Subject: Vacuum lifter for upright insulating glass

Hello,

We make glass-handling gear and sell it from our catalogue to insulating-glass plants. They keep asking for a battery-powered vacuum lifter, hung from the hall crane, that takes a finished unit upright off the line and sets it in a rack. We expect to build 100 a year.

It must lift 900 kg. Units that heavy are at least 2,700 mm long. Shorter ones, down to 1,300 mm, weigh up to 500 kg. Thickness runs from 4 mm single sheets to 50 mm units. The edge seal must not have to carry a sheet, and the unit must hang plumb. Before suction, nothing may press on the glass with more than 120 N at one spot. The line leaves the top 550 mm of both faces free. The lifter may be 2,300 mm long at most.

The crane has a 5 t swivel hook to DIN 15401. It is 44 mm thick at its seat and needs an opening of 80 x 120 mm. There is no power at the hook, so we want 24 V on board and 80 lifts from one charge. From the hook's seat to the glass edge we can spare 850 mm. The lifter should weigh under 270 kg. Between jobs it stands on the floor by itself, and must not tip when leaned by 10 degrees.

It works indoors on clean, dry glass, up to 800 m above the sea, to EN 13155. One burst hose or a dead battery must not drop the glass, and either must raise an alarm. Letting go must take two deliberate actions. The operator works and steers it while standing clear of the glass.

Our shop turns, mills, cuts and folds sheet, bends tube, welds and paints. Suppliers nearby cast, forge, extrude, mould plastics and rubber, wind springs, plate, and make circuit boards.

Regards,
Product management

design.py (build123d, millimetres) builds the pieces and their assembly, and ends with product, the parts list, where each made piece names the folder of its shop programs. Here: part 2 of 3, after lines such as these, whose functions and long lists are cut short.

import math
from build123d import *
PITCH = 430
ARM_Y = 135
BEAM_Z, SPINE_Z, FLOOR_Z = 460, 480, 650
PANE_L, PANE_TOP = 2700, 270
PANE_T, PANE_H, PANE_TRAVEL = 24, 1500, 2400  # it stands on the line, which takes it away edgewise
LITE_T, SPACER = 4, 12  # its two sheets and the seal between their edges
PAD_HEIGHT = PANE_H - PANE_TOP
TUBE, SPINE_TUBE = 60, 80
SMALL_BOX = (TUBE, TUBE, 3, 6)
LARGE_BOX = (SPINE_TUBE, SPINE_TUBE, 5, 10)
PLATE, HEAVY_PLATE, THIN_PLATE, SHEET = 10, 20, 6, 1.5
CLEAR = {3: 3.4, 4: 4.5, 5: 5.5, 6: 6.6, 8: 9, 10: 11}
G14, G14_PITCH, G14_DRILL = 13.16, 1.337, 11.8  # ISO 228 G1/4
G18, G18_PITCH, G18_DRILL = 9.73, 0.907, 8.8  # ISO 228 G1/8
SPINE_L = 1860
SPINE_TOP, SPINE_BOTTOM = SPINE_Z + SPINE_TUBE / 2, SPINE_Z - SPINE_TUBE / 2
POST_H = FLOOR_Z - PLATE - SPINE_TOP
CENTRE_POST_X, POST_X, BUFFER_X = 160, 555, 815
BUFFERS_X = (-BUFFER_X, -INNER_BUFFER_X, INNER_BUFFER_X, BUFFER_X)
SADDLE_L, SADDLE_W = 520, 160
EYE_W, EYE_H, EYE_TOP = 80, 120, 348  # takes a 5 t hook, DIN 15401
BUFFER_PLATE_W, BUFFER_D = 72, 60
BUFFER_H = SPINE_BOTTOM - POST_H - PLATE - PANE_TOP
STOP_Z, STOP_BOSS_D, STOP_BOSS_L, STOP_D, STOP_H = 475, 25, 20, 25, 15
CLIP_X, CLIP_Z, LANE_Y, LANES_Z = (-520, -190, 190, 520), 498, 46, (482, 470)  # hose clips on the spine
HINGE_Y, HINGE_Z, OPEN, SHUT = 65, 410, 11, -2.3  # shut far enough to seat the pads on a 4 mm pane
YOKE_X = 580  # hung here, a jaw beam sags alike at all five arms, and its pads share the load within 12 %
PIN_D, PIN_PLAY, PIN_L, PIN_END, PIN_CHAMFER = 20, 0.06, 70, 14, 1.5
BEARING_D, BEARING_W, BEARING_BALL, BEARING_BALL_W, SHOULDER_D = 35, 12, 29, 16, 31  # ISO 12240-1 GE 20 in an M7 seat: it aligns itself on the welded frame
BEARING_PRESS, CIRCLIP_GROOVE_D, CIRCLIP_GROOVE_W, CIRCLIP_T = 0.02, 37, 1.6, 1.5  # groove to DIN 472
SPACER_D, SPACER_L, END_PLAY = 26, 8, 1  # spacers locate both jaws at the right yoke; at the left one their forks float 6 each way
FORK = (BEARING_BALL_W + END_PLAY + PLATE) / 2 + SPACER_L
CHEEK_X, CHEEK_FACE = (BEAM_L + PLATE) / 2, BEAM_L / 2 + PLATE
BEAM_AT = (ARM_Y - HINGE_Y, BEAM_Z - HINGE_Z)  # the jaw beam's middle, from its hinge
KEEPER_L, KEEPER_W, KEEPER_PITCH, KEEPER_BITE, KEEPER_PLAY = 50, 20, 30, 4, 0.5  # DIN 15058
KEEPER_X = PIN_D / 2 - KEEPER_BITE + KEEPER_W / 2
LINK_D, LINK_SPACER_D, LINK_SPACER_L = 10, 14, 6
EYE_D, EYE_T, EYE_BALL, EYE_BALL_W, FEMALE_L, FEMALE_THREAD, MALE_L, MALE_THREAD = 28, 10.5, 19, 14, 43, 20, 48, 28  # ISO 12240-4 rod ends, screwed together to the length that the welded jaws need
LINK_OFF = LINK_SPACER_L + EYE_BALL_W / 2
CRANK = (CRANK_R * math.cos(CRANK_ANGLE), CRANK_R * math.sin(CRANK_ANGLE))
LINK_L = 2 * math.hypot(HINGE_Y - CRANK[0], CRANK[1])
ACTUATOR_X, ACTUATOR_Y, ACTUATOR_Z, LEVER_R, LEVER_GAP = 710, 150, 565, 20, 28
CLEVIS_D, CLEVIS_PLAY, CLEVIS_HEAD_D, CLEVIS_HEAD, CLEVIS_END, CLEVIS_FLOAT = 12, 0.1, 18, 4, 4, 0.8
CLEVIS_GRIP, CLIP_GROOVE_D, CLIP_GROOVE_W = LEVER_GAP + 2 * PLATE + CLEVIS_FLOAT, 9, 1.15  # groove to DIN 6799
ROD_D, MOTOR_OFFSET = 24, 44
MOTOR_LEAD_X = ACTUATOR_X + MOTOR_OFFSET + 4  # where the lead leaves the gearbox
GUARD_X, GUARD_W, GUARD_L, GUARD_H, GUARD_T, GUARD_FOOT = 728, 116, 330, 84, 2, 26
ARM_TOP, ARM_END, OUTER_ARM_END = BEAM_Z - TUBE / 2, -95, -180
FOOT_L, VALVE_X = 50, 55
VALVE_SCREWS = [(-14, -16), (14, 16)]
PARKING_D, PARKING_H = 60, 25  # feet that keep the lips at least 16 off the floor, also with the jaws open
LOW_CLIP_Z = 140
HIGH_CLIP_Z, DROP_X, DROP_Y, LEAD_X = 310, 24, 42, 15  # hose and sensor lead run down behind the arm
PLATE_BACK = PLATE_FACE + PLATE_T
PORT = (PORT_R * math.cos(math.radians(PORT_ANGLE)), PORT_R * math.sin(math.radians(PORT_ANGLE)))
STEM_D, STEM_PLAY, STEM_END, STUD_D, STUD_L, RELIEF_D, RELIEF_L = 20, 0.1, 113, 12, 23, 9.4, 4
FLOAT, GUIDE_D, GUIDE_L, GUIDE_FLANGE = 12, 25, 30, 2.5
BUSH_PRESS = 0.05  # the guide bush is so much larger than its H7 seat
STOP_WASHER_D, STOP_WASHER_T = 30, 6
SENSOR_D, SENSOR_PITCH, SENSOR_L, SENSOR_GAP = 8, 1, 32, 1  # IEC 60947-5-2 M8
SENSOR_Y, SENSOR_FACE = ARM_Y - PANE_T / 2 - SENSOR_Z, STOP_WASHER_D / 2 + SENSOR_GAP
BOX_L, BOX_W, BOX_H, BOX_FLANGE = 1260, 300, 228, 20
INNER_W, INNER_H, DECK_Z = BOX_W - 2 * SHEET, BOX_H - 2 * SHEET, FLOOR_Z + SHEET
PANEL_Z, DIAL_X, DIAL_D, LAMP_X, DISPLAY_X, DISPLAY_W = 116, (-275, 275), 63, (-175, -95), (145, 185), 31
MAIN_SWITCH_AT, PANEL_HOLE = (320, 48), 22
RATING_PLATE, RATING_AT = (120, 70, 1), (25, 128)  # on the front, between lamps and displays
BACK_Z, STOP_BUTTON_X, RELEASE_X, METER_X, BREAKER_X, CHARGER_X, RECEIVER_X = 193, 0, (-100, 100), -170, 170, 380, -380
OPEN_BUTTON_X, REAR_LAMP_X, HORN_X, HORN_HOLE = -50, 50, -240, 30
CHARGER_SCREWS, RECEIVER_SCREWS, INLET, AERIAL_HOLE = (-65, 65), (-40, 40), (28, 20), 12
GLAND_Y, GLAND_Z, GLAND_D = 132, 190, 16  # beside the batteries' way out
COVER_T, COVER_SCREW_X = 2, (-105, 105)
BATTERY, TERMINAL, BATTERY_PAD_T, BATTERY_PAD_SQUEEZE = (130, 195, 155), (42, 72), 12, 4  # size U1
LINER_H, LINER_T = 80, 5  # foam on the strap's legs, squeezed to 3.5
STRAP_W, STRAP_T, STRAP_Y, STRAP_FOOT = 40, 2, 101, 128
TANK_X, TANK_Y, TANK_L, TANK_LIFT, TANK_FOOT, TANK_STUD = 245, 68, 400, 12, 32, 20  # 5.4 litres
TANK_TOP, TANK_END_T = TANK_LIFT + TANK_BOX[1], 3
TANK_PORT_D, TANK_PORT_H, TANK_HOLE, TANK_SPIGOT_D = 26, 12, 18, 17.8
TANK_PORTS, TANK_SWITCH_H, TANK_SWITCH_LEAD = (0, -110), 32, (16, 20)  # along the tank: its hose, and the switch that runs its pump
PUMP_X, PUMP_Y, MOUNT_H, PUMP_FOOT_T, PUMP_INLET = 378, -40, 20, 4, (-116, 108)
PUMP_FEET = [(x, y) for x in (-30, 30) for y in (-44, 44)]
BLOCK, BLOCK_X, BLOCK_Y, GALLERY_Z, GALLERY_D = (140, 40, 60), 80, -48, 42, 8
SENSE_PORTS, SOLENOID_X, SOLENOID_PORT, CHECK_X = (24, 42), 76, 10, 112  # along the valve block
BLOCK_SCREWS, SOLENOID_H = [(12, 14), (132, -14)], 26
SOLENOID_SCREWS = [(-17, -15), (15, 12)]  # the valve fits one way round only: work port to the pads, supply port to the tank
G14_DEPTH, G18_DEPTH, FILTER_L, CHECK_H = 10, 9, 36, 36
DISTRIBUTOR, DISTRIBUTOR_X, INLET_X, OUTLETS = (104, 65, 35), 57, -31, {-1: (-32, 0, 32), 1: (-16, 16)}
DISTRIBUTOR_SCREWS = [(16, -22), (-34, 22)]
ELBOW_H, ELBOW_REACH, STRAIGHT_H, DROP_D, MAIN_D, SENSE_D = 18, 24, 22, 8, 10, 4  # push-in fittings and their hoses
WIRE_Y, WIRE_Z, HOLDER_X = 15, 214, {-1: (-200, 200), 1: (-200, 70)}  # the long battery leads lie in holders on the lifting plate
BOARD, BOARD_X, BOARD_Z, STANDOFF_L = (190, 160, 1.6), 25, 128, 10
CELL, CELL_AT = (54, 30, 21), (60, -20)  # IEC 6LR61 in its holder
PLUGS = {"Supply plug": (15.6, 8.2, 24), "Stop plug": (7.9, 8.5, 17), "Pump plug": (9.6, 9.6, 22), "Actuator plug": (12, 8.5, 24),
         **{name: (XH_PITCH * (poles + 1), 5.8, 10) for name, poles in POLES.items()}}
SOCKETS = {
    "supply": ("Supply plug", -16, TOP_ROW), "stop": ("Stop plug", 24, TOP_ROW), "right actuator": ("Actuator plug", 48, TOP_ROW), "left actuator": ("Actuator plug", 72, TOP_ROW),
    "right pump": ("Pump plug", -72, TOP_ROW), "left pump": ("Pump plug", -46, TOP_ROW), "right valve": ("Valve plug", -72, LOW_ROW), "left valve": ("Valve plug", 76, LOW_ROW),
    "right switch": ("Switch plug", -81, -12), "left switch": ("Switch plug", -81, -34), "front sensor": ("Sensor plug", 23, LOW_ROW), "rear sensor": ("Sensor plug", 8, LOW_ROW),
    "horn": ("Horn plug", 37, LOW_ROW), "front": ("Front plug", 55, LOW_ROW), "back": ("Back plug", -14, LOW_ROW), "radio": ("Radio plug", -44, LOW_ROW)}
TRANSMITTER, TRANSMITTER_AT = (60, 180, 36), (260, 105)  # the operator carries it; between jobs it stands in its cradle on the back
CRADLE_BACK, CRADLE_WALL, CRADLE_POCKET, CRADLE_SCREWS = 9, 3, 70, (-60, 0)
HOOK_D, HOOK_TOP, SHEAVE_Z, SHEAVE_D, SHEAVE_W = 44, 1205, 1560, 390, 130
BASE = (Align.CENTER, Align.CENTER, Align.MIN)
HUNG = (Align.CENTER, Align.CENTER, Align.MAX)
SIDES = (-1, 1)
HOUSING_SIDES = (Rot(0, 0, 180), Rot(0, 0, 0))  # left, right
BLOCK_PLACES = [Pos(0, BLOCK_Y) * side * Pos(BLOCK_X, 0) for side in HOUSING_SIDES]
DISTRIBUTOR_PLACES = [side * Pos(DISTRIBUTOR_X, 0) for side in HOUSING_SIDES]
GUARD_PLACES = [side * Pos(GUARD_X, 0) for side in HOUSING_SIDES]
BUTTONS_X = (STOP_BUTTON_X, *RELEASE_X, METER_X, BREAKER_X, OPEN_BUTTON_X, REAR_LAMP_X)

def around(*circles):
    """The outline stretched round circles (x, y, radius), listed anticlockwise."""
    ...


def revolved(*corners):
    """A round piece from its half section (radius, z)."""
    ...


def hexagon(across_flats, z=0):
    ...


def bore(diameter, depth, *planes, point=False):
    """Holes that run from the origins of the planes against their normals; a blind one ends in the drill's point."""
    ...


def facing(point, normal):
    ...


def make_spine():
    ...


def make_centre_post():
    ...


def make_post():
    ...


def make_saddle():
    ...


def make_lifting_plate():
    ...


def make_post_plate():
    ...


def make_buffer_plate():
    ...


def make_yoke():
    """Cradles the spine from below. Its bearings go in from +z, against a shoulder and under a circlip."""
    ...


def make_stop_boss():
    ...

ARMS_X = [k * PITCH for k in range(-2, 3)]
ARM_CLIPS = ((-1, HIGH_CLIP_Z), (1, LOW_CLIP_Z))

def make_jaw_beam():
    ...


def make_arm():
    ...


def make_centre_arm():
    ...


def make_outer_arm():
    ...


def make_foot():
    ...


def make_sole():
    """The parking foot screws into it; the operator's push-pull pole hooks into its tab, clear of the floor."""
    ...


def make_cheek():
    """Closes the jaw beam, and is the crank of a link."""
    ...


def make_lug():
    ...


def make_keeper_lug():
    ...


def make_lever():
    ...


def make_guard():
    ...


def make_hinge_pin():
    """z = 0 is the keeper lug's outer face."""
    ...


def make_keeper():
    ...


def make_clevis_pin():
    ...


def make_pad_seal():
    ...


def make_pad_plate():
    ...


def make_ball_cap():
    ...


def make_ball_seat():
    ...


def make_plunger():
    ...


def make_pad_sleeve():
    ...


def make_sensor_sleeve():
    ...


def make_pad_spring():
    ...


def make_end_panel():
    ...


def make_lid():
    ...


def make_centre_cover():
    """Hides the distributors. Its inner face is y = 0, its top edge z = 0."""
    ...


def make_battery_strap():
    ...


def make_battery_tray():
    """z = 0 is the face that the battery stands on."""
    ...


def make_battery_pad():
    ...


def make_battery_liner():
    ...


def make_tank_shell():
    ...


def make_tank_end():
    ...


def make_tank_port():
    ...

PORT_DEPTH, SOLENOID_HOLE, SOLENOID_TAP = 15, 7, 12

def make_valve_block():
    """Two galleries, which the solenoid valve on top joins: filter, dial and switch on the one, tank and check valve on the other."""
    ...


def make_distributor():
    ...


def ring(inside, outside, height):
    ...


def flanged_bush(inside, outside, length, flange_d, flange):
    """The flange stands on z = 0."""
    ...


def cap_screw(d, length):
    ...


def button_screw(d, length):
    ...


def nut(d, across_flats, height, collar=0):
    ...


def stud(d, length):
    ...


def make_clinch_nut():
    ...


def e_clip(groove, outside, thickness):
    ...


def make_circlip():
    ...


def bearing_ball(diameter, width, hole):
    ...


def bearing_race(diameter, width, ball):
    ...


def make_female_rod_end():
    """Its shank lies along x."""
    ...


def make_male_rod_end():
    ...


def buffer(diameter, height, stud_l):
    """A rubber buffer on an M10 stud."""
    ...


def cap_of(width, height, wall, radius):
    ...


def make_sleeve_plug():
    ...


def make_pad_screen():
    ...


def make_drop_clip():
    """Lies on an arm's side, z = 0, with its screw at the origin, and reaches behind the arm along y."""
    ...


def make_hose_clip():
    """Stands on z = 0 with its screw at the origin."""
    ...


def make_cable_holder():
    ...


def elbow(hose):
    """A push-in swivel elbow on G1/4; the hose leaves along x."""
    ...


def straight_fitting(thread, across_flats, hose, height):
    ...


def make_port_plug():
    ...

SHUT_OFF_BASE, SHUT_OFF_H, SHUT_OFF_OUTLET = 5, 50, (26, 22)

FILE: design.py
def make_shut_off_valve():
    reach, height = SHUT_OFF_OUTLET
    with BuildPart() as valve:
        with BuildSketch():
            RectangleRounded(40, 44, 5)
            with Locations(*VALVE_SCREWS):
                Circle(CLEAR[3] / 2, mode=Mode.SUBTRACT)
        extrude(amount=SHUT_OFF_BASE)
        Cylinder(13, SHUT_OFF_H - 12, align=BASE)
        Cylinder(7.5, SHUT_OFF_H, align=BASE)
        with Locations(facing((0, 0, height), (0, 1, 0))):
            Cylinder(7.5, reach, align=BASE)
            Cylinder(5, 20, align=HUNG)
        with Locations((0, -22, height - 6)):
            Box(10, 5, 34, align=BASE)
        bore(DROP_D - 1, SHUT_OFF_H - height + 5, facing((0, 0, SHUT_OFF_H), (0, 0, 1)))
        bore(DROP_D - 2, reach, facing((0, reach, height), (0, 1, 0)))
    return valve.part


# ---- Bought units

GEARBOX_AT, GEARBOX_L, BARREL_END = 32, 40, 195  # along the actuator from its rear eye


def make_actuator_case():
    """Along z from the rear eye, whose pin lies along x."""
    with BuildPart() as case:
        with BuildSketch(Plane.XY.offset(GEARBOX_AT)):
            with Locations((MOTOR_OFFSET / 2, 0)):
                SlotCenterToCenter(MOTOR_OFFSET, 46)
        extrude(amount=GEARBOX_L)
        with Locations((0, 0, GEARBOX_AT)):
            Cylinder(18, BARREL_END - GEARBOX_AT, align=BASE)
            with Locations((MOTOR_OFFSET, 0)):
                Cylinder(21, 140, align=BASE)
        with BuildSketch(Plane.YZ):
            Circle(14)
            Rectangle(28, GEARBOX_AT, align=(Align.CENTER, Align.MIN))
            Circle(CLEVIS_D / 2, mode=Mode.SUBTRACT)
        extrude(amount=ROD_D / 2, both=True)
        bore(ROD_D + 0.1, BARREL_END - GEARBOX_AT - 6, facing((0, 0, BARREL_END), (0, 0, 1)))
    return case.part


def make_actuator_rod():
    """Along -z from its eye."""
    with BuildPart() as rod:
        with Locations((0, 0, 14)):
            Cylinder(ROD_D / 2, 200, align=HUNG)
        chamfer(rod.edges().filter_by(GeomType.CIRCLE), 1)
        with Locations(Plane.YZ):
            Hole(CLEVIS_D / 2)
    return rod.part


def make_battery():
    with BuildPart() as battery:
        with BuildSketch():
            RectangleRounded(*BATTERY[:2], 5)
        extrude(amount=BATTERY[2])
        with Locations(*[(-TERMINAL[0], s * TERMINAL[1], BATTERY[2]) for s in SIDES]):  # terminals under their boots
            Cylinder(11, 20, align=BASE)
    return battery.part


PUMP_AXIS = 46


def make_pump():
    """A motor between two crankcases, a diaphragm head on each; inlet at -x, silencer at +x."""
    inlet_x, inlet_z = PUMP_INLET
    with BuildPart() as pump:
        with BuildSketch():
            RectangleRounded(84, 106, 6)
            with Locations(*PUMP_FEET):
                Circle(CLEAR[5] / 2, mode=Mode.SUBTRACT)
        extrude(amount=PUMP_FOOT_T)
        Box(60, 36, PUMP_AXIS, align=BASE)
        with Locations((0, 0, PUMP_AXIS)):
            Cylinder(35, 110, rotation=(0, 90, 0))
        with BuildSketch(Plane.XY.offset(10)):
            with GridLocations(140, 0, 2, 1):
                RectangleRounded(48, 72, 8)
        extrude(amount=84)
        with BuildSketch(Plane.XY.offset(94)):
            with GridLocations(130, 0, 2, 1):
                RectangleRounded(72, 78, 14)
        extrude(amount=26)
        with Locations((0, 0, 120)), GridLocations(130, 0, 2, 1), GridLocations(52, 58, 2, 2):
            Cylinder(4, 3, align=BASE)
        with Locations((0, 0, inlet_z)), GridLocations(0, 36, 1, 2):
            Cylinder(6, 70, rotation=(0, 90, 0))
        with Locations(facing((inlet_x, 0, inlet_z), (1, 0, 0))):
            Cylinder(8, 20, align=BASE)
        with Locations((65, 0, 120)):
            Cylinder(10, 28, align=BASE)
        bore(MAIN_D - 2, 14, facing((inlet_x, 0, inlet_z), (-1, 0, 0)))
    return pump.part


def make_pump_mount():
    return revolved((2.5, 0), (10, 0), (10, MOUNT_H), (2.5, MOUNT_H), (2.5, MOUNT_H - 8), (0, MOUNT_H - 8), (0, 8), (2.5, 8))


SOLENOID_TOP = 88


def make_solenoid_valve():
    """Work port at -x, supply port at +x."""
    ports = [(s * SOLENOID_PORT, 0) for s in SIDES]
    with BuildPart() as valve:
        Box(44, BLOCK[1], SOLENOID_H, align=BASE)
        Cylinder(15, SOLENOID_TOP - 18, align=BASE)
        Box(18, 18, SOLENOID_TOP, align=BASE)
        with Locations(facing((0, 0, SOLENOID_H / 2), (0, -1, 0))):  # silencer of the release port
            Cylinder(7, BLOCK[1] / 2 + 10, align=BASE)
        with Locations(facing((0, 0, SOLENOID_H / 2), (0, 1, 0))):  # hand override
            Cylinder(4, BLOCK[1] / 2 + 4, align=BASE)
        with Locations(*SOLENOID_SCREWS):
            Hole(CLEAR[4] / 2)
        with BuildSketch(), Locations(*ports):
            Circle(7.6)
            Circle(4.9, mode=Mode.SUBTRACT)
        extrude(amount=1.5, mode=Mode.SUBTRACT)
        bore(SOLENOID_HOLE, 16, *[facing((x, 0, 0), (0, 0, -1)) for x, _ in ports])
        with Locations((0, 0, 12)):
            Cylinder(3, 2 * SOLENOID_PORT, rotation=(0, 90, 0), mode=Mode.SUBTRACT)
    return valve.part


def make_tank_switch():
    """Its lead leaves along x."""
    reach, height = TANK_SWITCH_LEAD
    with BuildPart() as switch:
        Cylinder(G14 / 2, 8, align=HUNG)
        extrude(hexagon(24), 8)
        Cylinder(12, TANK_SWITCH_H, align=BASE)
        with Locations(facing((0, 0, height), (1, 0, 0))):
            Cylinder(4, reach, align=BASE)
    return switch.part


def make_pad_sensor():
    """Its sensing face is z = 0."""
    return revolved((0, 0), (SENSOR_D / 2 - 0.5, 0), (SENSOR_D / 2, 0.5), (SENSOR_D / 2, SENSOR_L - 4), (3, SENSOR_L - 4), (3, SENSOR_L), (0, SENSOR_L))


def make_o_ring():
    with BuildPart() as seal:
        Torus(6, 1)
    return seal.part


def make_filter():
    """Along z from its male port; the bowl hangs along x."""
    with BuildPart() as body:
        Cylinder(G14 / 2, 8, align=HUNG)
        with Locations((0, 0, FILTER_L / 2)):
            Box(26, 32, FILTER_L)
        with Locations(facing((13, 0, FILTER_L / 2), (1, 0, 0))):
            add(revolved((0, 0), (16, 0), (16, 14), (12, 14), (12, 25, 5), (0, 25)))
        Hole(3.5)
        bore(G14, G14_DEPTH, facing((0, 0, FILTER_L), (0, 0, 1)))
    return body.part


def panel_device(diameter, depth, *front):
    """A threaded barrel behind the panel face z = 0, and the half section of what stands in front."""
    return revolved((0, -depth), (diameter / 2, -depth), (diameter / 2, 0), *front)


DEVICE_DEPTH, DIAL_DEPTH, DISPLAY_DEPTH = 36, 42, 34


def make_dial():
    with BuildPart() as dial:
        add(panel_device(DIAL_D, 26, (34, 0), (34, 4), (32, 6), (29, 6), (29, 2), (0, 2)))
        Cylinder(6, DIAL_DEPTH, align=HUNG)
        with BuildSketch(Plane.XY.offset(2)):
            Circle(4)
            Rectangle(2, 22, rotation=-50, align=(Align.CENTER, Align.MIN))
        extrude(amount=2)
        with BuildSketch(Plane.XY.offset(2)), PolarLocations(25, 11, -45, 270, endpoint=True):
            Rectangle(5, 1)
        extrude(amount=-0.5, mode=Mode.SUBTRACT)
    return dial.part


def make_vacuum_switch():
    with BuildPart() as switch:
        Box(DISPLAY_W, DISPLAY_W, DISPLAY_DEPTH, align=HUNG)
        with BuildSketch():
            RectangleRounded(35, 35, 3)
        extrude(amount=6)
        with Locations((0, 4, 6)):
            Box(26, 16, 1, mode=Mode.SUBTRACT)
        with Locations((0, -11, 6)), GridLocations(9, 0, 3, 1):
            Cylinder(2.5, 2)
        with Locations((0, 0, -SHEET)):  # the panel adapter's catches
            Box(10, DISPLAY_W + 1.3, 4, align=HUNG)
    return switch.part


def make_lamp():
    return panel_device(PANEL_HOLE, DEVICE_DEPTH, (14.5, 0), (14.5, 4), (12.5, 4), (12.5, 14, 7), (0, 14))


def make_main_switch():
    with BuildPart() as switch:
        add(panel_device(PANEL_HOLE, DEVICE_DEPTH, (18, 0), (18, 5), (14, 10), (0, 10)))
        with BuildSketch(Plane.XY.offset(10)):
            SlotOverall(30, 9, rotation=90)
        extrude(amount=12)
    return switch.part


def make_stop_button():
    return panel_device(PANEL_HOLE, DEVICE_DEPTH, (15, 0), (15, 6), (10, 6), (10, 18), (20, 18), (20, 30, 8), (0, 30))


def make_button():
    return panel_device(PANEL_HOLE, DEVICE_DEPTH, (14.5, 0), (14.5, 6), (11, 6), (11, 9, 1), (0, 9))


def make_battery_meter():
    return panel_device(PANEL_HOLE, DEVICE_DEPTH, (15, 0), (15, 8), (13, 8), (13, 7), (0, 7))


def make_breaker():
    return panel_device(PANEL_HOLE, DEVICE_DEPTH, (14, 0), (14, 4), (5, 4), (5, 14, 2), (0, 14))


def make_horn():
    return panel_device(HORN_HOLE, DEVICE_DEPTH, (21, 0), (21, 14), (18, 14), (5, 4), (0, 4))


CHARGER, RECEIVER = (160, 50, 70), (110, 44, 40)


def make_charger():
    """Hangs behind the wall's inner face, z = 0, with its IEC 60320 C18 inlet through the wall."""
    with BuildPart() as charger:
        Box(*CHARGER, align=HUNG)
        with BuildSketch():
            RectangleRounded(*INLET, 2)
        extrude(amount=4)
        with Locations((0, 0, 4)):
            Box(24, 16, 16, align=HUNG, mode=Mode.SUBTRACT)
        bore(4, 10, *[facing((x, 0, 0), (0, 0, 1)) for x in CHARGER_SCREWS])
    return charger.part


def make_receiver():
    with BuildPart() as receiver:
        Box(*RECEIVER, align=HUNG)
        add(revolved((0, 0), (5, 0), (5, 14), (4, 40, 3), (0, 40)))  # stub aerial
        bore(4, 10, *[facing((x, 0, 0), (0, 0, 1)) for x in RECEIVER_SCREWS])
    return receiver.part


def make_transmitter():
    """Six keys: suck, open, shut, start, and the two that release together; the stop button at its head."""
    with BuildPart() as transmitter:
        with BuildSketch():
            RectangleRounded(*TRANSMITTER[:2], 14)
        extrude(amount=TRANSMITTER[2])
        fillet(transmitter.edges().group_by(Axis.Z)[-1], 5)
        with Locations((0, -22, TRANSMITTER[2])), GridLocations(26, 36, 2, 3):
            Cylinder(8, 3, align=BASE)
        with Locations((0, 58, TRANSMITTER[2])):
            add(revolved((0, 0), (9, 0), (9, 8), (16, 8), (16, 18, 6), (0, 18)))
    return transmitter.part


def make_cradle():
    """Open at the top; the origin lies on the wall, behind the transmitter's middle."""
    width, length, depth = TRANSMITTER[0] + 1, TRANSMITTER[1], TRANSMITTER[2] + 4
    upright = (Align.CENTER, Align.MIN, Align.MIN)
    with BuildPart() as cradle:
        with Locations((0, -length / 2 - CRADLE_WALL)):
            Box(width + 2 * CRADLE_WALL, 2 * length / 3, CRADLE_BACK, align=upright)
            Box(width + 2 * CRADLE_WALL, CRADLE_POCKET, CRADLE_BACK + depth + CRADLE_WALL, align=upright)
        fillet(cradle.edges().filter_by(Axis.Y).group_by(Axis.Z)[-1], CRADLE_WALL)
        with Locations((0, -length / 2, CRADLE_BACK)):
            Box(width, length, depth, align=upright, mode=Mode.SUBTRACT)
        bore(4, CRADLE_BACK - 1, *[facing((0, y, 0), (0, 0, -1)) for y in CRADLE_SCREWS])
    return cradle.part


def make_rating_plate():
    with BuildPart() as plate:
        with BuildSketch():
            RectangleRounded(*RATING_PLATE[:2], 4)
        extrude(amount=RATING_PLATE[2])
    return plate.part


def make_alarm_cell():
    with BuildPart() as cell:
        Box(*CELL[:2], CELL[2] - 8, align=BASE)
        Box(CELL[0] - 5.5, CELL[1] - 3.5, CELL[2], align=BASE)
    return cell.part


def make_gland():
    with BuildPart() as gland:
        add(revolved((0, -8), (8, -8), (8, 0), (7.6, 0), (7.6, 5.5), (10.6, 5.5), (10.6, 19), (7.6, 25), (0, 25)))
        extrude(hexagon(19), 3.5)
        Hole(3.5)
    return gland.part


def board_plug(length, width, height):
    """A keyed header with its plug pushed in."""
    with BuildPart() as plug:
        Box(length, width, 0.6 * height, align=BASE)
        Box(length - 2, width - 1, height, align=BASE)
    return plug.part


# ---- The crane's hook block, and the load

HOOK_SEAT = FLOOR_Z + EYE_TOP - HOOK_D / 2  # middle of the hook's section in the eye


def make_hook_block():
    """z = 0 is the underside of its neck."""
    sheave = SHEAVE_Z - HOOK_TOP
    with BuildPart() as block:
        with BuildSketch(Plane.XZ):
            add(around((0, sheave, SHEAVE_D / 2), (0, sheave - 170, 60)))
            with Locations((0, sheave)):
                Circle(36, mode=Mode.SUBTRACT)
        extrude(amount=SHEAVE_W / 2, both=True)
        chamfer([e for e in block.edges() if abs(abs(e.center().Y) - SHEAVE_W / 2) < 0.01], 14)
        add(revolved((0, 0), (42, 0), (58, 30), (58, 170), (0, 170)))
        add(revolved((0, 0), (HOOK_D / 2 + 0.1, 0), (HOOK_D / 2 + 0.1, 40), (40, 40), (40, 70.2), (0, 70.2)), mode=Mode.SUBTRACT)
    return block.part


def make_hook():
    top, bend = HOOK_TOP - HOOK_SEAT, 48
    with BuildPart() as hook:
        with BuildLine(Plane.YZ) as path:
            FilletPolyline((0, top + 40), (0, top - 35), (66, top - 105), (66, 0), (-66, 0), (-66, 62), radius=bend)
        with BuildSketch(Plane.XY.offset(top + 40)):
            Circle(HOOK_D / 2)
        sweep(path=path.line)
        with Locations((0, 0, top + 40)):
            Cylinder(38, 30, align=BASE)
    return hook.part


def make_pane():
    with BuildPart() as pane:
        Box(PANE_L, PANE_T, PANE_H, align=HUNG)
        with Locations((0, 0, -SPACER)):
            Box(PANE_L - 2 * SPACER, PANE_T - 2 * LITE_T, PANE_H - 2 * SPACER, align=HUNG, mode=Mode.SUBTRACT)
    return pane.part


# ---- Places. Each jaw is laid out as the front one; the rear one is the same, turned round.

HANG = Pos(0, 0, PAD_HEIGHT)
DECK = HANG * Pos(0, 0, DECK_Z)
JAWS = (HANG, HANG * Rot(0, 0, 180))
JAW_NAMES = ("front jaw", "rear jaw")
BAYS = [DECK * side for side in HOUSING_SIDES]
FLIP = Rot(180, 0, 0)
X, Y, Z = (1, 0, 0), (0, 1, 0), (0, 0, 1)
LEFT, FRONT, DOWN = (-1, 0, 0), (0, -1, 0), (0, 0, -1)


def place(point, z_dir, x_dir):
    return Location(Plane(point, x_dir, z_dir))


def hand(x):
    """The side of an arm on which its hose comes out."""
    return -1 if x == ARMS_X[0] else 1


def outer(x):
    return x in (ARMS_X[0], ARMS_X[-1])


def on_hinge(x, way=-1):
    return place((x, -HINGE_Y, HINGE_Z), (way, 0, 0), FRONT)


def on_front(x, z):
    return DECK * place((x, -BOX_W / 2, z), FRONT, X)


def on_back(x, depth=0):
    return DECK * place((x, BOX_W / 2 - depth, BACK_Z), Y, LEFT)


PADS = [(jaw, x) for jaw in JAWS for x in ARMS_X]
ARMS = [jaw * Pos(x, -ARM_Y) * Rot(0, 0, 90 - 90 * hand(x)) for jaw, x in PADS]
INNER_ARMS, OUTER_ARMS = ([arm for arm, (_, x) in zip(ARMS, PADS) if outer(x) == which] for which in (False, True))
DROP_CLIPS = [jaw * place((x + s * hand(x) * TUBE / 2, -ARM_Y, z), (s * hand(x), 0, 0), (0, 0, -s * hand(x))) for jaw, x in PADS for s, z in ARM_CLIPS]
SENSORS = [jaw * place((-SENSOR_FACE, SENSOR_Y - ARM_Y, 0), LEFT, Z) for jaw in JAWS]
FEET = [arm * Pos(0, 0, OUTER_ARM_END + TUBE / 2) for arm in OUTER_ARMS]
SHUT_OFFS = [jaw * Pos(x + hand(x) * VALVE_X, -ARM_Y, OUTER_ARM_END + TUBE) for jaw, x in PADS if outer(x)]
MOUNTS = [jaw * Pos(x, -PANE_T / 2) * Rot(90, 0, 0) * Rot(0, 0, 45 - 45 * hand(x)) for jaw, x in PADS]
PAD_ELBOWS = [jaw * place((x + hand(x) * PORT[0], -PANE_T / 2 - PLATE_BACK, PORT[1]), FRONT, DOWN if outer(x) else Z) for jaw, x in PADS]
YOKES = [HANG * place((s * YOKE_X, 0, HINGE_Z), (s, 0, 0), (0, s, 0)) for s in SIDES]
BEARINGS = [jaw * on_hinge(e * YOKE_X, e) for jaw in JAWS for e in SIDES]
PINS = [at * Pos(0, 0, FORK + PLATE / 2) for at in BEARINGS]
SPACERS = [at * side * Pos(0, 0, BEARING_BALL_W / 2) for at in BEARINGS[1:3] for side in (Rot(0, 0, 0), FLIP)]
LINKS = [HANG * place((e * (CHEEK_FACE + LINK_OFF), 0, HINGE_Z), (e, 0, 0), (0, HINGE_Y - CRANK[0], -CRANK[1])) for e in SIDES]
LINK_EYES = [link * side * Pos(-LINK_L / 2, 0) for side in HOUSING_SIDES[::-1] for link in LINKS]  # front jaw's, rear jaw's; x points along the link
CASES = [jaw * place((ACTUATOR_X, ACTUATOR_Y, ACTUATOR_Z), FRONT, X) for jaw in JAWS[::-1]]  # left, right
RODS = [case * Pos(0, 0, 2 * ACTUATOR_Y) for case in CASES]
CLEVISES = [jaw * place((e * (ACTUATOR_X + LEVER_GAP / 2 + PLATE), -ACTUATOR_Y, ACTUATOR_Z), (-e, 0, 0), DOWN) for jaw in JAWS for e in SIDES]
STOP_FACE = HINGE_Y + (BEAM_AT[0] - TUBE / 2) / math.cos(math.radians(OPEN)) - (STOP_Z + STOP_D / 2 - 3 - HINGE_Z) * math.tan(math.radians(OPEN))
STOPS = [jaw * place((e * BUFFER_X, -SPINE_TUBE / 2, STOP_Z), FRONT, X) for jaw in JAWS for e in SIDES]
CLIPS = [jaw * place((x, -SPINE_TUBE / 2, CLIP_Z), FRONT, X) for jaw in JAWS for x in CLIP_X]
COVERS = [jaw * Pos(0, -SADDLE_W / 2, FLOOR_Z) for jaw in JAWS]
DISTRIBUTORS = [HANG * Pos(0, 0, SPINE_TOP) * at for at in DISTRIBUTOR_PLACES]
DISTRIBUTOR_ELBOWS = [block * place((x, s * DISTRIBUTOR[1] / 2, DISTRIBUTOR[2] / 2), (0, s, 0), DOWN) for block in DISTRIBUTORS for s, row in OUTLETS.items() for x in row]
TRAYS = [bay * Pos(POST_X, 0, STRAP_T) for bay in BAYS]
LINERS = [tray * place((0, s * STRAP_Y, BATTERY[2] - LINER_H / 2 - 10), (0, -s, 0), X) for tray in TRAYS for s in SIDES]
GUARDS = [HANG * Pos(0, 0, SPINE_TOP) * at for at in GUARD_PLACES]
TANKS = [DECK * Pos(s * TANK_X, TANK_Y) for s in SIDES]
BLOCKS = [DECK * at for at in BLOCK_PLACES]
SOLENOIDS = [at * Pos(SOLENOID_X, 0, BLOCK[2]) for at in BLOCKS]
TANK_SWITCHES = [tank * place((s * TANK_PORTS[1], 0, TANK_TOP + TANK_PORT_H), Z, FRONT) for s, tank in zip(SIDES, TANKS)]
MAIN_X, TANK_HOSE_X, TANK_HOSE_WAY = BLOCK_X - FILTER_L - ELBOW_H, BLOCK_X + BLOCK[0] + ELBOW_H, (0.5, -1)
MAIN_ELBOWS = [*(DECK * place((s * (BLOCK_X - FILTER_L), BLOCK_Y, GALLERY_Z), (-s, 0, 0), Y) for s in SIDES),
               *(DECK * place((s * (BLOCK_X + BLOCK[0]), BLOCK_Y, GALLERY_Z), (s, 0, 0), Z) for s in SIDES),
               *(tank * place((0, 0, TANK_TOP + TANK_PORT_H), Z, (s * TANK_HOSE_WAY[0], TANK_HOSE_WAY[1], 0)) for s, tank in zip(SIDES, TANKS))]
BOARD_PLACE = DECK * place((BOARD_X, STANDOFF_L - BOX_W / 2, BOARD_Z), Y, LEFT)
PLUG_PLACES = {plug: [BOARD_PLACE * Pos(x, y, BOARD[2]) for kind, x, y in SOCKETS.values() if kind == plug] for plug in PLUGS}
CRADLE = DECK * place((TRANSMITTER_AT[0], BOX_W / 2, TRANSMITTER_AT[1]), Y, LEFT)
GLANDS = [bay * place((BOX_L / 2, GLAND_Y, GLAND_Z), X, Y) for bay in BAYS]
HOLDERS = [DECK * place((x, s * HEAVY_PLATE / 2, WIRE_Z), (0, s, 0), X) for s, row in HOLDER_X.items() for x in row]
PANEL_DEVICES = [*(on_front(x, PANEL_Z) for x in LAMP_X), on_front(*MAIN_SWITCH_AT), *map(on_back, BUTTONS_X)]
WASHER_T = {6: 1.6, 8: 1.6}


# ---- Hoses and cables

HOSE, RED, BLACK, GREY = "#d9d2c8 plastic", "#b0201c plastic", "black rubber", "#8d8f91 plastic"


def cable(d, finish, *corners):
    """Runs straight from corner to corner (body, place, x, y, z), and rounds each at 3.3 diameters."""
    bodies, points = [c[0] for c in corners], [(c[1] * Pos(*c[2:])).position for c in corners]
    ways = [(b - a).normalized() for a, b in zip(points, points[1:])]
    stations = [(bodies[0], points[0], ways[0])]
    for body, point, before, after in zip(bodies[1:], points[1:], ways, ways[1:]):
        back = 3.3 * d * math.tan(math.radians(before.get_angle(after)) / 2)
        stations += [(body, point - before * back, before), (body, point + after * back, after)]
    stations.append((bodies[-1], points[-1], ways[-1]))
    stations = [s for s, last in zip(stations, [None, *stations]) if not last or (s[1] - last[1]).length > 1]
    return {"d": d, "finish": finish, "through": [[body, [round(v, 1) for v in point], [round(v, 3) for v in way]] for body, point, way in stations]}


def inside(d, finish, *points):
    return cable(d, finish, *[("frame", DECK, *point) for point in points])


def drop_hose(k):
    """From a distributor along the spine, in a slack loop to arm k, and down behind it in two clips to its pad."""
    (jaw, x), name, pad = PADS[k], JAW_NAMES[k // 5], f"pad {k + 1}"
    side, n, out = hand(x), k % 5, math.copysign(1, x)
    y, z, back = -DISTRIBUTOR[1] / 2 - ELBOW_H, SPINE_TOP + DISTRIBUTOR[2] / 2 - ELBOW_REACH, DROP_Y - ARM_Y
    start = DISTRIBUTOR_X + OUTLETS[-1][n // 2] if n % 2 == 0 else -DISTRIBUTOR_X - OUTLETS[1][1 - n // 2]
    lane, loop, high, low = LANES_Z[n % 2], x - out * 170, x - side * DROP_X, x + side * DROP_X
    spine = {0: [(start, y, lane), (start - 50, y - 12, lane), (-110, y - 12, lane), (-160, -LANE_Y, lane), (loop, -LANE_Y, lane)],
             2: [(start, y, z - 12), (start, y - 16, z - 55), (start, y - 16, HIGH_CLIP_Z + 50)]}.get(n, [(start, y, lane), (out * 160, -LANE_Y, lane), (loop, -LANE_Y, lane)])
    arm = [(x - out * 130, -80, HIGH_CLIP_Z + 30), (high, back, HIGH_CLIP_Z + 60 - 10 * (n == 2)), (high, back, HIGH_CLIP_Z - 30), (low, back, LOW_CLIP_Z + 30)]
    route = [("frame", jaw, *p) for p in [(start, y, z), *spine]] + [(name, jaw, *p) for p in arm[n == 2:]]
    port = (x + side * PORT[0], -PANE_T / 2 - PLATE_BACK - ELBOW_H)
    if not outer(x):
        return [cable(DROP_D, HOSE, *route, (name, jaw, low, back, LOW_CLIP_Z - 25), (pad, jaw, *port, PORT[1] + ELBOW_REACH + 20), (pad, jaw, *port, PORT[1] + ELBOW_REACH))]
    valve, foot = x + side * VALVE_X, OUTER_ARM_END + TUBE
    return [cable(DROP_D, HOSE, *route, *[(name, jaw, *p) for p in ((low, back, LOW_CLIP_Z - 20), (valve, back - 6, 70), (valve, -ARM_Y, 10), (valve, -ARM_Y, foot + SHUT_OFF_H))]),
            cable(DROP_D, HOSE, (name, jaw, valve, SHUT_OFF_OUTLET[0] - ARM_Y, foot + SHUT_OFF_OUTLET[1]), (name, jaw, valve, port[1], foot + SHUT_OFF_OUTLET[1]), (pad, jaw, *port, PORT[1] - ELBOW_REACH))]


def circuit_hoses(s):
    """Main to the distributor, tank to valve block, check valve to pump, and the tubes to dial and switch."""
    tank = Vector(s * TANK_X, TANK_Y, TANK_TOP + TANK_PORT_H + ELBOW_H)
    way = Vector(s * TANK_HOSE_WAY[0], TANK_HOSE_WAY[1]).normalized()
    check, inlet, top = s * (BLOCK_X + CHECK_X), MOUNT_H + PUMP_INLET[1], BLOCK[2] + 16
    near, far = (s * (BLOCK_X + x) for x in SENSE_PORTS)
    dial, switch = (s * DIAL_X[1], DIAL_DEPTH - BOX_W / 2, PANEL_Z), (DISPLAY_X[s < 0], DISPLAY_DEPTH - BOX_W / 2, PANEL_Z + 8)
    return [inside(MAIN_D, HOSE, (s * MAIN_X, BLOCK_Y + ELBOW_REACH, GALLERY_Z), (s * MAIN_X, 20, GALLERY_Z), (s * MAIN_X, 0, -40), (s * MAIN_X, 0, SPINE_TOP + DISTRIBUTOR[2] + STRAIGHT_H - DECK_Z)),
            inside(MAIN_D, HOSE, tank + way * ELBOW_REACH, tank + way * 80, (s * 254, -12, 110), (s * TANK_HOSE_X, BLOCK_Y, 85), (s * TANK_HOSE_X, BLOCK_Y, GALLERY_Z + ELBOW_REACH)),
            inside(MAIN_D, HOSE, (check, BLOCK_Y, BLOCK[2] + CHECK_H), (check, BLOCK_Y, inlet + 2), (s * (PUMP_X + PUMP_INLET[0]), PUMP_Y, inlet)),
            inside(SENSE_D, HOSE, (far, BLOCK_Y, top), (far, BLOCK_Y, 96), (far, -74, 106), (s * 235, -72, 106), (dial[0], -82, PANEL_Z), dial),
            inside(SENSE_D, HOSE, (near, BLOCK_Y, top), (near, BLOCK_Y, 128 + 6 * s), (switch[0] - 45, -80 - 6 * s, 134 + 6 * s), (switch[0], -88, switch[2]), switch)]


def socket(name, shift=0, reach=26):
    """The last two corners of a lead that goes into one of the board's plugs."""
    plug, x, z = SOCKETS[name]
    y = STANDOFF_L + BOARD[2] + PLUGS[plug][2] - BOX_W / 2
    return [(BOARD_X - x + shift, y + reach, BOARD_Z + z), (BOARD_X - x + shift, y, BOARD_Z + z)]


def behind(x, z, wall, reach=22):
    """The first two corners of a lead from a device in the front (-1) or back (1) wall."""
    return [(x, wall * (BOX_W / 2 - DEVICE_DEPTH), z), (x, wall * (BOX_W / 2 - DEVICE_DEPTH - reach), z)]


def terminal(s, pole, shift=0):
    """The first two corners of a lead from the plus (1) or minus (-1) pole. The left battery stands turned round."""
    x, y = s * (POST_X - TERMINAL[0]) + shift, s * pole * TERMINAL[1]
    return [(x, y, STRAP_T + BATTERY[2] + 20), (x, y, WIRE_Z)]


def actuator_lead(s):
    name, turned = ("left", "right")[s > 0], JAWS[s < 0]
    x, y = MOTOR_LEAD_X, GUARD_L / 2 + 30
    indoors = [*socket(f"{name} actuator")[::-1], (s * 110, -50, 202), (s * 478, -50, 202), (s * 478, s * GLAND_Y, GLAND_Z), (s * (BOX_L / 2 + 55), s * GLAND_Y, GLAND_Z)]
    return cable(7, HOSE, *[("frame", DECK, *p) for p in indoors], ("frame", turned, x + 15, y - 25, ACTUATOR_Z + 130), (f"{name} case", turned, x, y, ACTUATOR_Z), (f"{name} case", turned, x, ACTUATOR_Y - GEARBOX_AT, ACTUATOR_Z))


def sensor_lead(j):
    """Down through the saddle's window, past the hinge's axis, and through the centre arm's high clip."""
    jaw, name, back, end = JAWS[j], JAW_NAMES[j], DROP_Y - ARM_Y, -SENSOR_FACE - SENSOR_L
    x = socket(("front sensor", "rear sensor")[j])[0][0]
    indoors = [*socket("rear sensor", reach=40)[::-1], (6, -40, 40), (6, 22, 30), (6, 22, -35)] if j else [*socket("front sensor")[::-1], (x, -52, 40), (x, -52, -35)]
    spine = [(-6, -52, SPINE_TOP + 50), (-6, -52, SPINE_TOP + 10), (-6, -74, SPINE_TOP - 20), (-6, -74, HINGE_Z)]
    arm = [(-LEAD_X + 8, back - 6, HIGH_CLIP_Z + 70), (-LEAD_X, back - 6, HIGH_CLIP_Z + 45), (-LEAD_X, back, HIGH_CLIP_Z + 20), (-LEAD_X, back, HIGH_CLIP_Z - 20), (-LEAD_X, back - 9, HIGH_CLIP_Z - 45), (-TUBE / 2 - 6, back - 9, 150), (end - 20, SENSOR_Y - ARM_Y, 60), (end - 20, SENSOR_Y - ARM_Y, 0), (end, SENSOR_Y - ARM_Y, 0)]
    return cable(4, BLACK, *[("frame", DECK, *p) for p in indoors], *[("frame", jaw, *p) for p in spine], *[(name, jaw, *p) for p in arm])

def wiring():
    (switch_x, switch_z), charger, receiver = MAIN_SWITCH_AT, CHARGER_X - CHARGER[0] / 2, RECEIVER_X + RECEIVER[0] / 2
    row = (METER_X, RELEASE_X[0], OPEN_BUTTON_X, REAR_LAMP_X, RELEASE_X[1])
    tank_x, tank_y, tank_z = TANK_X + TANK_PORTS[1], TANK_Y - TANK_SWITCH_LEAD[0], TANK_TOP + TANK_PORT_H + TANK_SWITCH_LEAD[1]
    return [
        inside(4, RED, *terminal(1, 1), (460, 40, WIRE_Z), (210, 40, WIRE_Z), *behind(BREAKER_X - 5, BACK_Z + 5, 1, 45)[::-1]),  # battery to breaker
        inside(4, RED, *behind(BREAKER_X + 5, BACK_Z - 5, 1, 30), (205, 28, 206), (switch_x + 5, 28, 206), (switch_x + 5, -86, 180), *behind(switch_x + 5, switch_z, -1, 18)[::-1]),  # breaker to main switch
        inside(4, RED, *behind(switch_x - 5, switch_z, -1, 18), (switch_x - 5, -86, 212), (110, -82, 212), *socket("supply", 3.6)),  # main switch to board
        inside(4, BLACK, *terminal(-1, -1, -4), (-450, 20, 221), (-400, -66, 221), (-20, -66, WIRE_Z), *socket("supply", -3.6)),  # battery minus to board
        inside(4, BLACK, *terminal(1, -1), (460, -WIRE_Y, WIRE_Z), (-460, -WIRE_Y, WIRE_Z), *terminal(-1, 1)[::-1]),  # series link
        inside(3, RED, (charger, 104, 208), (BREAKER_X + 40, 100, 208), *behind(BREAKER_X + 5, BACK_Z + 4, 1, 14)[::-1]),  # charger to breaker
        inside(3, BLACK, (charger, 90, 210), (charger - 30, 90, 210), (230, 56, 221), (130, WIRE_Y, 221), (100, WIRE_Y, WIRE_Z), (-260, WIRE_Y, WIRE_Z), (-400, 72, WIRE_Z), *terminal(-1, -1, 4)[::-1]),  # charger to battery minus
        inside(7, GREY, *behind(STOP_BUTTON_X, BACK_Z, 1, 45), (1, 59, 142), (1, -76, 142), *socket("stop")),
        *[inside(4, GREY, *behind(a + 5, BACK_Z + 4, 1, 20), *[(STOP_BUTTON_X, 92, 212)] * (a < STOP_BUTTON_X < b), *behind(b - 5, BACK_Z + 4, 1, 20)[::-1]) for a, b in zip(row, row[1:])],  # the back's loom, from device to device
        inside(6, GREY, *behind(RELEASE_X[1] + 3, BACK_Z - 4, 1, 44), (26, 60, 185), (26, 50, 100), (39, -80, 100), *socket("back")),
        inside(6, GREY, (receiver, 122, 208), (receiver + 40, 122, 208), (-270, 90, 212), (-200, 24, 205), (13, 24, 200), (13, 24, 112), (69, -80, 108), *socket("radio")),
        inside(4, GREY, *behind(HORN_X, BACK_Z, 1, 22), (-190, 92, 172), (-12, 88, 172), (-12, 70, 100), (-12, -80, 100), *socket("horn")),
        inside(4, GREY, *behind(switch_x, switch_z - 7, -1, 18), (240, -96, 41), (-33, -96, 36), *socket("front", -5)),  # the main switch's second pole
        *[inside(4, GREY, (s * tank_x, tank_y, tank_z), (s * tank_x, tank_y - 16, tank_z), (s * 35, tank_y - 16, 176), (s * 35, tank_y - 16, 150), (s * 35, -30, 150), corner, *socket(f"{name} pump", 3, 18))
          for s, name, corner in zip(SIDES, ("left", "right"), ((60, -50, 164), (100, -80, 152)))],  # tank switches
        *[inside(5, GREY, (s * (BLOCK_X + SOLENOID_X), BLOCK_Y, BLOCK[2] + SOLENOID_TOP), (s * (BLOCK_X + SOLENOID_X), BLOCK_Y, 172), (s * 115, -64, 168), corner, *socket(f"{name} valve"))
          for s, name, corner in zip(SIDES, ("left", "right"), ((-70, -72, 92), (92, -96, 140)))],
        *[inside(4, GREY, (x, DISPLAY_DEPTH - BOX_W / 2, PANEL_Z - 8), (x, y, PANEL_Z - 8), *socket(f"{name} switch", reach=y + 128)) for x, y, name in zip(DISPLAY_X, (-100, -92), ("right", "left"))],
        *[inside(2, colour, *behind(x, PANEL_Z + 3 * s, -1, reach), (-62, reach + DEVICE_DEPTH - BOX_W / 2, z + 3 * s), *socket("front", shift + 1.25 * s))
          for x, reach, z, shift in zip(LAMP_X, (14, 22), (100, 112), (0, 5)) for s, colour in zip(SIDES, (BLACK, RED))],
        *[inside(7, BLACK, (s * PUMP_X, PUMP_Y, MOUNT_H + PUMP_AXIS + 35), (s * PUMP_X, PUMP_Y, 186), (s * 130, -36, 186), (90 + 20 * s, -40, 184), *socket(f"{name} pump", -2)) for s, name in zip(SIDES, ("left", "right"))],
        *map(actuator_lead, SIDES), *map(sensor_lead, range(2)),
    ]


# ---- Names of copies, for the product's lists


def some(name, *numbers):
    return [f"{name}-{n}" for n in numbers]


def share(name, each, k):
    """The k-th run of so many copies."""
    return some(name, *range(each * k + 1, each * (k + 1) + 1))


def every(name, count):
    return share(name, count, 0)


def joined(kind, these, those):
    return [[a, b, kind] for a, b in zip(these, those * len(these) if len(those) == 1 else those, strict=True)]


def each(names, times):
    return [name for name in names for _ in range(times)]


def put(copies, way=Z, travel=60, **more):
    return {"put": copies, "from": [round(v, 4) for v in way], "travel": travel, **more}


def axis_of(location, sign=1):
    return [round(sign * v, 4) for v in location.z_axis.direction]


def put_along(copies, places, travel=60, sign=1):
    """Each copy comes in along the z axis of its place."""
    ways = [axis_of(at, sign) for at in places]
    return [put([c for c, w in zip(copies, ways, strict=True) if w == way], way, travel) for k, way in enumerate(ways) if way not in ways[:k]]


def point(location, x=0, y=0, z=0):
    return [round(v, 3) for v in (location * Pos(x, y, z)).position]


def thread(male, d, pitch, start, end):
    ends = [list(p) if isinstance(p, tuple) else [0, 0, p] for p in (start, end)]
    return {"male": male, "d": d, "pitch": pitch, "from": ends[0], "to": ends[1]}


def arm_name(k):
    jaw, n = divmod(k, 5)
    return {0: f"Outer arm-{2 * jaw + n // 4 + 1}", 2: f"Centre arm-{jaw + 1}"}.get(n % 4, f"Arm-{2 * jaw + n // 2 + 1}")


def sleeve_name(k):
    jaw, n = divmod(k, 5)
    return f"Sensor sleeve-{jaw + 1}" if n == 2 else f"Pad sleeve-{4 * jaw + n + (n < 2)}"


def pad_steps(k):
    """A pad with its plunger and spring, built on the bench."""
    n, out = k + 1, axis_of(MOUNTS[k])
    return {"group": f"pad {n}", "steps": [
        {"put": [f"Pad plate-{n}"]}, {"put": [f"Pad seal-{n}"], "in_place": "poured"},
        put([f"Pad screen-{n}"], axis_of(MOUNTS[k], -1), 20),
        *[put([f"{name}-{n}"], out, 130) for name in ("Ball seat", "Plunger", "Ball cap")],
        put(share("Pad screw", 4, k), out, 40), put([f"Drop elbow-{n}"], out, 30), put([f"Pad spring-{n}"], out, 100)]}


def jaw_steps(j):
    pads, out, inward = range(5 * j, 5 * j + 5), axis_of(MOUNTS[5 * j]), axis_of(MOUNTS[5 * j], -1)
    two, five = (lambda name: share(name, 2, j)), (lambda name: share(name, 5, j))
    ends, clips = PINS[2 * j:2 * j + 2], DROP_CLIPS[10 * j:10 * j + 10]
    return {"group": JAW_NAMES[j], "steps": [
        {"put": [f"Jaw beam-{j + 1}"]}, put([arm_name(k) for k in pads], DOWN), put([sleeve_name(k) for k in pads], out, 90), *put_along(two("Foot"), ends), put(two("Sole"), DOWN),
        put(two("Lug") + two("Keeper lug"), DOWN, 80), *put_along(two("Cheek"), ends), put(share("Lever", 4, j)),
        put(five("Guide bush"), inward), *put_along(share("Drop clip", 10, j), clips, 30), *put_along(share("Drop clip screw", 10, j), clips, 20), put(share("Arm cap", 3, j), DOWN, 20), *put_along(two("Foot cap"), ends, 20),
        put(two("Shut-off valve")), *[{"put": share("Valve foot screw", 2, 2 * j + e), "path": [[0, 0, 70], axis_of(at, 80)]} for e, at in enumerate(ends)],
        *map(pad_steps, pads), *[put([f"@pad {k + 1}"], inward, 90) for k in pads],
        put(five("Stop washer"), out), put(five("Plunger nut"), out), put(five("Sleeve plug"), out, 20),
        put([f"Pad sensor-{j + 1}"], axis_of(SENSORS[j]), 30), put([f"Sensor nut-{j + 1}"], axis_of(SENSORS[j]), 30), put(two("Parking foot"), DOWN, 20)]}


def link_steps(n):
    """Two rod ends, screwed together and locked."""
    along = LINKS[n - 1].x_axis.direction
    return {"group": f"link {n}", "steps": [
        {"put": [f"Male rod end-{n}", f"Male end ball-{n}"]}, put([f"Link nut-{n}"], -along, 30), put([f"Female rod end-{n}", f"Female end ball-{n}"], -along, 30)]}


def circuit_steps(k):
    """A tank, a valve block and a distributor, each built on the bench."""
    n, s = k + 1, SIDES[k]
    return [
        {"group": f"tank {n}", "steps": [{"put": [f"Tank shell-{n}"]}, put([f"Tank end-{2 * k + 1}"], LEFT), put([f"Tank end-{2 * k + 2}"], X), put(share("Tank port", 2, k)), put([f"Main elbow-{n + 4}", f"Tank switch-{n}"])]},
        {"group": f"valve block {n}", "steps": [
            {"put": [f"Valve block-{n}"]}, put([f"Filter-{n}"], (-s, 0, 0)), put([f"Main elbow-{n}"], (-s, 0, 0)), put([f"Main elbow-{n + 2}"], (s, 0, 0)),
            put([*share("Sense fitting", 2, k), f"Check valve-{n}", *share("O-ring", 2, k)]), put([f"Solenoid valve-{n}"]), put(share("Solenoid screw", 2, k))]},
        {"group": f"distributor {n}", "steps": [
            {"put": [f"Distributor-{n}"]}, put([f"Port plug-{n}"], (s, 0, 0)), put([f"Main fitting-{n}"])]}]


if __name__ == "__main__":
    post, stop_boss, jaw_beam, arm, outer_arm, foot, sole = make_post(), make_stop_boss(), make_jaw_beam(), make_arm(), make_outer_arm(), make_foot(), make_sole()
    centre_post, post_plate, buffer_plate, yoke = make_centre_post(), make_post_plate(), make_buffer_plate(), make_yoke()
    cheek, lug, keeper_lug, lever, hinge_pin, keeper, clevis_pin = make_cheek(), make_lug(), make_keeper_lug(), make_lever(), make_hinge_pin(), make_keeper(), make_clevis_pin()
    centre_arm, sensor_sleeve, pad_sensor, sensor_nut, tank_switch = make_centre_arm(), make_sensor_sleeve(), make_pad_sensor(), nut(SENSOR_D, 13, 4), make_tank_switch()
    pad_seal, pad_plate, ball_cap, ball_seat, plunger, pad_sleeve, pad_spring = make_pad_seal(), make_pad_plate(), make_ball_cap(), make_ball_seat(), make_plunger(), make_pad_sleeve(), make_pad_spring()
    end_panel, lid, centre_cover, battery_strap, battery_pad = make_end_panel(), make_lid(), make_centre_cover(), make_battery_strap(), make_battery_pad()
    guard, battery_tray, battery_liner = make_guard(), make_battery_tray(), make_battery_liner()
    tank_shell, tank_end, tank_port, valve_block, distributor = make_tank_shell(), make_tank_end(), make_tank_port(), make_valve_block(), make_distributor()
    hinge_race, hinge_ball = bearing_race(BEARING_D + BEARING_PRESS, BEARING_W, BEARING_BALL), bearing_ball(BEARING_BALL, BEARING_BALL_W, PIN_D)
    circlip, hinge_spacer, guide_bush = make_circlip(), ring(PIN_D + 0.2, SPACER_D, SPACER_L), flanged_bush(STEM_D, GUIDE_D + BUSH_PRESS, GUIDE_L, 30, GUIDE_FLANGE)
    female_end, male_end, end_ball = make_female_rod_end(), make_male_rod_end(), bearing_ball(EYE_BALL, EYE_BALL_W, LINK_D + 0.02)
    link_nut, link_spacer, m10x30 = nut(LINK_D, 16, 5), ring(LINK_D + 0.2, LINK_SPACER_D, LINK_SPACER_L), cap_screw(LINK_D, 30)
    clevis_clip, cable_holder = e_clip(CLIP_GROOVE_D, 18.5, 1.1), make_cable_holder()
    edge_buffer, jaw_stop, stop_nut, parking_foot = buffer(BUFFER_D, BUFFER_H, PLATE), buffer(STOP_D, STOP_H, 35), nut(10, 16, 8.4), buffer(PARKING_D, PARKING_H, PLATE)
    stop_washer, plunger_nut, sleeve_plug, screen = ring(13, STOP_WASHER_D, STOP_WASHER_T), nut(STUD_D, 18, 10.8, 3.6), make_sleeve_plug(), make_pad_screen()
    tube_cap, spine_cap, drop_clip, hose_clip, shut_off_valve = cap_of(*SMALL_BOX), cap_of(*LARGE_BOX), make_drop_clip(), make_hose_clip(), make_shut_off_valve()
    drop_elbow, main_elbow, port_plug, o_ring, line_filter, solenoid_valve = elbow(DROP_D), elbow(MAIN_D), make_port_plug(), make_o_ring(), make_filter(), make_solenoid_valve()
    main_fitting, check_valve, sense_fitting = straight_fitting(G14, 17, MAIN_D, STRAIGHT_H), straight_fitting(G14, 19, MAIN_D, CHECK_H), straight_fitting(G18, 13, SENSE_D, 16)
    actuator_case, actuator_rod, battery, pump, pump_mount = make_actuator_case(), make_actuator_rod(), make_battery(), make_pump(), make_pump_mount()
    dial, dial_ring, vacuum_switch, lamp, button, panel_nut = make_dial(), ring(DIAL_D, 74, 6), make_vacuum_switch(), make_lamp(), make_button(), nut(PANEL_HOLE, 27, 4)
    gland, gland_nut, clinch_nut, standoff = make_gland(), nut(GLAND_D, 22, 5), make_clinch_nut(), ring(3, 4.2, STANDOFF_L)
    plugs = {name: [at * board_plug(*size) for at in PLUG_PLACES[name]] for name, size in PLUGS.items()}
    m8_washer, m6_washer, m6_nut, pump_stud, tank_stud = ring(8.4, 16, WASHER_T[8]), ring(6.4, 12, WASHER_T[6]), nut(6, 10, 5.2, 1.8), stud(5, 8), stud(6, 16)
    m8x20, m8x16, m8x12, m6x16, m5x70, m5x40, m5x10, m4x35, m3x8 = (cap_screw(*size) for size in ((8, 20), (8, 16), (8, 12), (6, 16), (5, 70), (5, 40), (5, 10), (4, 35), (3, 8)))
    m5x8, m5x6, m4x8, m3x6 = button_screw(5, 8), button_screw(5, 6), button_screw(4, 8), button_screw(3, 6)
    under_spine = SPINE_BOTTOM - POST_H

    assembly = Compound(children=[
        HANG * Pos(0, 0, SPINE_Z) * make_spine(),  # Spine-1
        *[HANG * Pos(s * CENTRE_POST_X, 0, SPINE_TOP) * centre_post for s in SIDES],  # Centre post
        *[HANG * Pos(x, 0, z) * post for row, z in (((-POST_X, POST_X), SPINE_TOP), (BUFFERS_X, under_spine)) for x in row],  # Post
        HANG * Pos(0, 0, FLOOR_Z - PLATE) * make_saddle(),  # Saddle-1
        HANG * place((0, 0, FLOOR_Z), FRONT, X) * make_lifting_plate(),  # Lifting plate-1
        *[HANG * Pos(s * POST_X, 0, FLOOR_Z - PLATE) * post_plate for s in SIDES],  # Post plate
        *[HANG * Pos(x, 0, under_spine - PLATE) * buffer_plate for x in BUFFERS_X],  # Buffer plate
        *[HANG * Pos(x, 0, under_spine - PLATE) * FLIP * edge_buffer for x in BUFFERS_X],  # Edge buffer
        *[HANG * place((s * SPINE_L / 2, 0, SPINE_Z), (s, 0, 0), Y) * spine_cap for s in SIDES],  # Spine cap
        *[at * yoke for at in YOKES],  # Yoke
        *[at * hinge_race for at in BEARINGS],  # Hinge race
        *[at * hinge_ball for at in BEARINGS],  # Hinge ball
        *[at * Pos(0, 0, BEARING_W / 2) * circlip for at in BEARINGS],  # Circlip
        *[at * hinge_spacer for at in SPACERS],  # Hinge spacer
        *[at * stop_boss for at in STOPS],  # Stop boss
        *[at * Pos(0, 0, STOP_BOSS_L) * stop_nut for at in STOPS],  # Stop nut
        *[at * Pos(0, 0, STOP_FACE - STOP_H - SPINE_TUBE / 2) * jaw_stop for at in STOPS],  # Jaw stop
        *[at * hose_clip for at in CLIPS],  # Hose clip
        *[at * Pos(0, 0, 3) * m5x8 for at in CLIPS],  # Clip screw
        *[at * distributor for at in DISTRIBUTORS],  # Distributor
        *[at * Pos(x, y, DISTRIBUTOR[2]) * m5x40 for at in DISTRIBUTORS for x, y in DISTRIBUTOR_SCREWS],  # Distributor screw
        *[at * Pos(INLET_X, 0, DISTRIBUTOR[2]) * main_fitting for at in DISTRIBUTORS],  # Main fitting
        *[at * place((DISTRIBUTOR[0] / 2, 0, DISTRIBUTOR[2] / 2), X, Y) * port_plug for at in DISTRIBUTORS],  # Port plug
        *[at * centre_cover for at in COVERS],  # Centre cover
        *[at * place((x, -COVER_T, -PLATE / 2), FRONT, X) * m4x8 for at in COVERS for x in COVER_SCREW_X],  # Cover screw

        *[jaw * Pos(0, -ARM_Y, BEAM_Z) * jaw_beam for jaw in JAWS],  # Jaw beam
        *[at * arm for at, (_, x) in zip(ARMS, PADS) if abs(x) == PITCH],  # Arm
        *[at * centre_arm for at in ARMS[2::5]],  # Centre arm
        *[at * outer_arm for at in OUTER_ARMS],  # Outer arm
        *[at * foot for at in FEET],  # Foot
        *[at * Pos(0, 0, OUTER_ARM_END - PLATE) * sole for at in OUTER_ARMS],  # Sole
        *[jaw * on_hinge(e * CHEEK_X) * cheek for jaw in JAWS for e in SIDES],  # Cheek
        *[jaw * on_hinge(e * (YOKE_X - FORK)) * lug for jaw in JAWS for e in SIDES],  # Lug
        *[jaw * on_hinge(e * (YOKE_X + FORK)) * keeper_lug for jaw in JAWS for e in SIDES],  # Keeper lug
        *[jaw * on_hinge(e * ACTUATOR_X + s * (LEVER_GAP + PLATE) / 2) * lever for jaw in JAWS for e in SIDES for s in SIDES],  # Lever
        *[at * Pos(0, 0, ARM_END) * FLIP * tube_cap for at in INNER_ARMS],  # Arm cap
        *[at * place((TUBE / 2 + FOOT_L, 0, 0), X, Y) * tube_cap for at in FEET],  # Foot cap
        *[at * drop_clip for at in DROP_CLIPS],  # Drop clip
        *[at * Pos(0, 0, 3) * m5x8 for at in DROP_CLIPS],  # Drop clip screw
        *[at * pad_sensor for at in SENSORS],  # Pad sensor
        *[at * Pos(0, 0, TUBE / 2 - SENSOR_FACE) * sensor_nut for at in SENSORS],  # Sensor nut
        *[at * shut_off_valve for at in SHUT_OFFS],  # Shut-off valve
        *[at * Pos(x, y, SHUT_OFF_BASE) * m3x8 for at in SHUT_OFFS for x, y in VALVE_SCREWS],  # Valve foot screw
        *[at * Pos(0, 0, OUTER_ARM_END - PLATE) * FLIP * parking_foot for at in OUTER_ARMS],  # Parking foot
        *[at * hinge_pin for at in PINS],  # Hinge pin
        *[at * Pos(KEEPER_X, 0) * keeper for at in PINS],  # Keeper
        *[at * Pos(KEEPER_X, s * KEEPER_PITCH / 2, THIN_PLATE) * m6x16 for at in PINS for s in SIDES],  # Keeper screw
        *[at * female_end for at in LINK_EYES[:2]],  # Female rod end
        *[at * end_ball for at in LINK_EYES[:2]],  # Female end ball
        *[at * male_end for at in LINK_EYES[2:]],  # Male rod end
        *[at * end_ball for at in LINK_EYES[2:]],  # Male end ball
        *[at * place((FEMALE_L, 0, 0), X, Y) * link_nut for at in LINK_EYES[:2]],  # Link nut
        *[at * Pos(0, 0, -LINK_OFF) * link_spacer for at in LINK_EYES],  # Link spacer
        *[at * Pos(0, 0, EYE_BALL_W / 2) * m10x30 for at in LINK_EYES],  # Link bolt
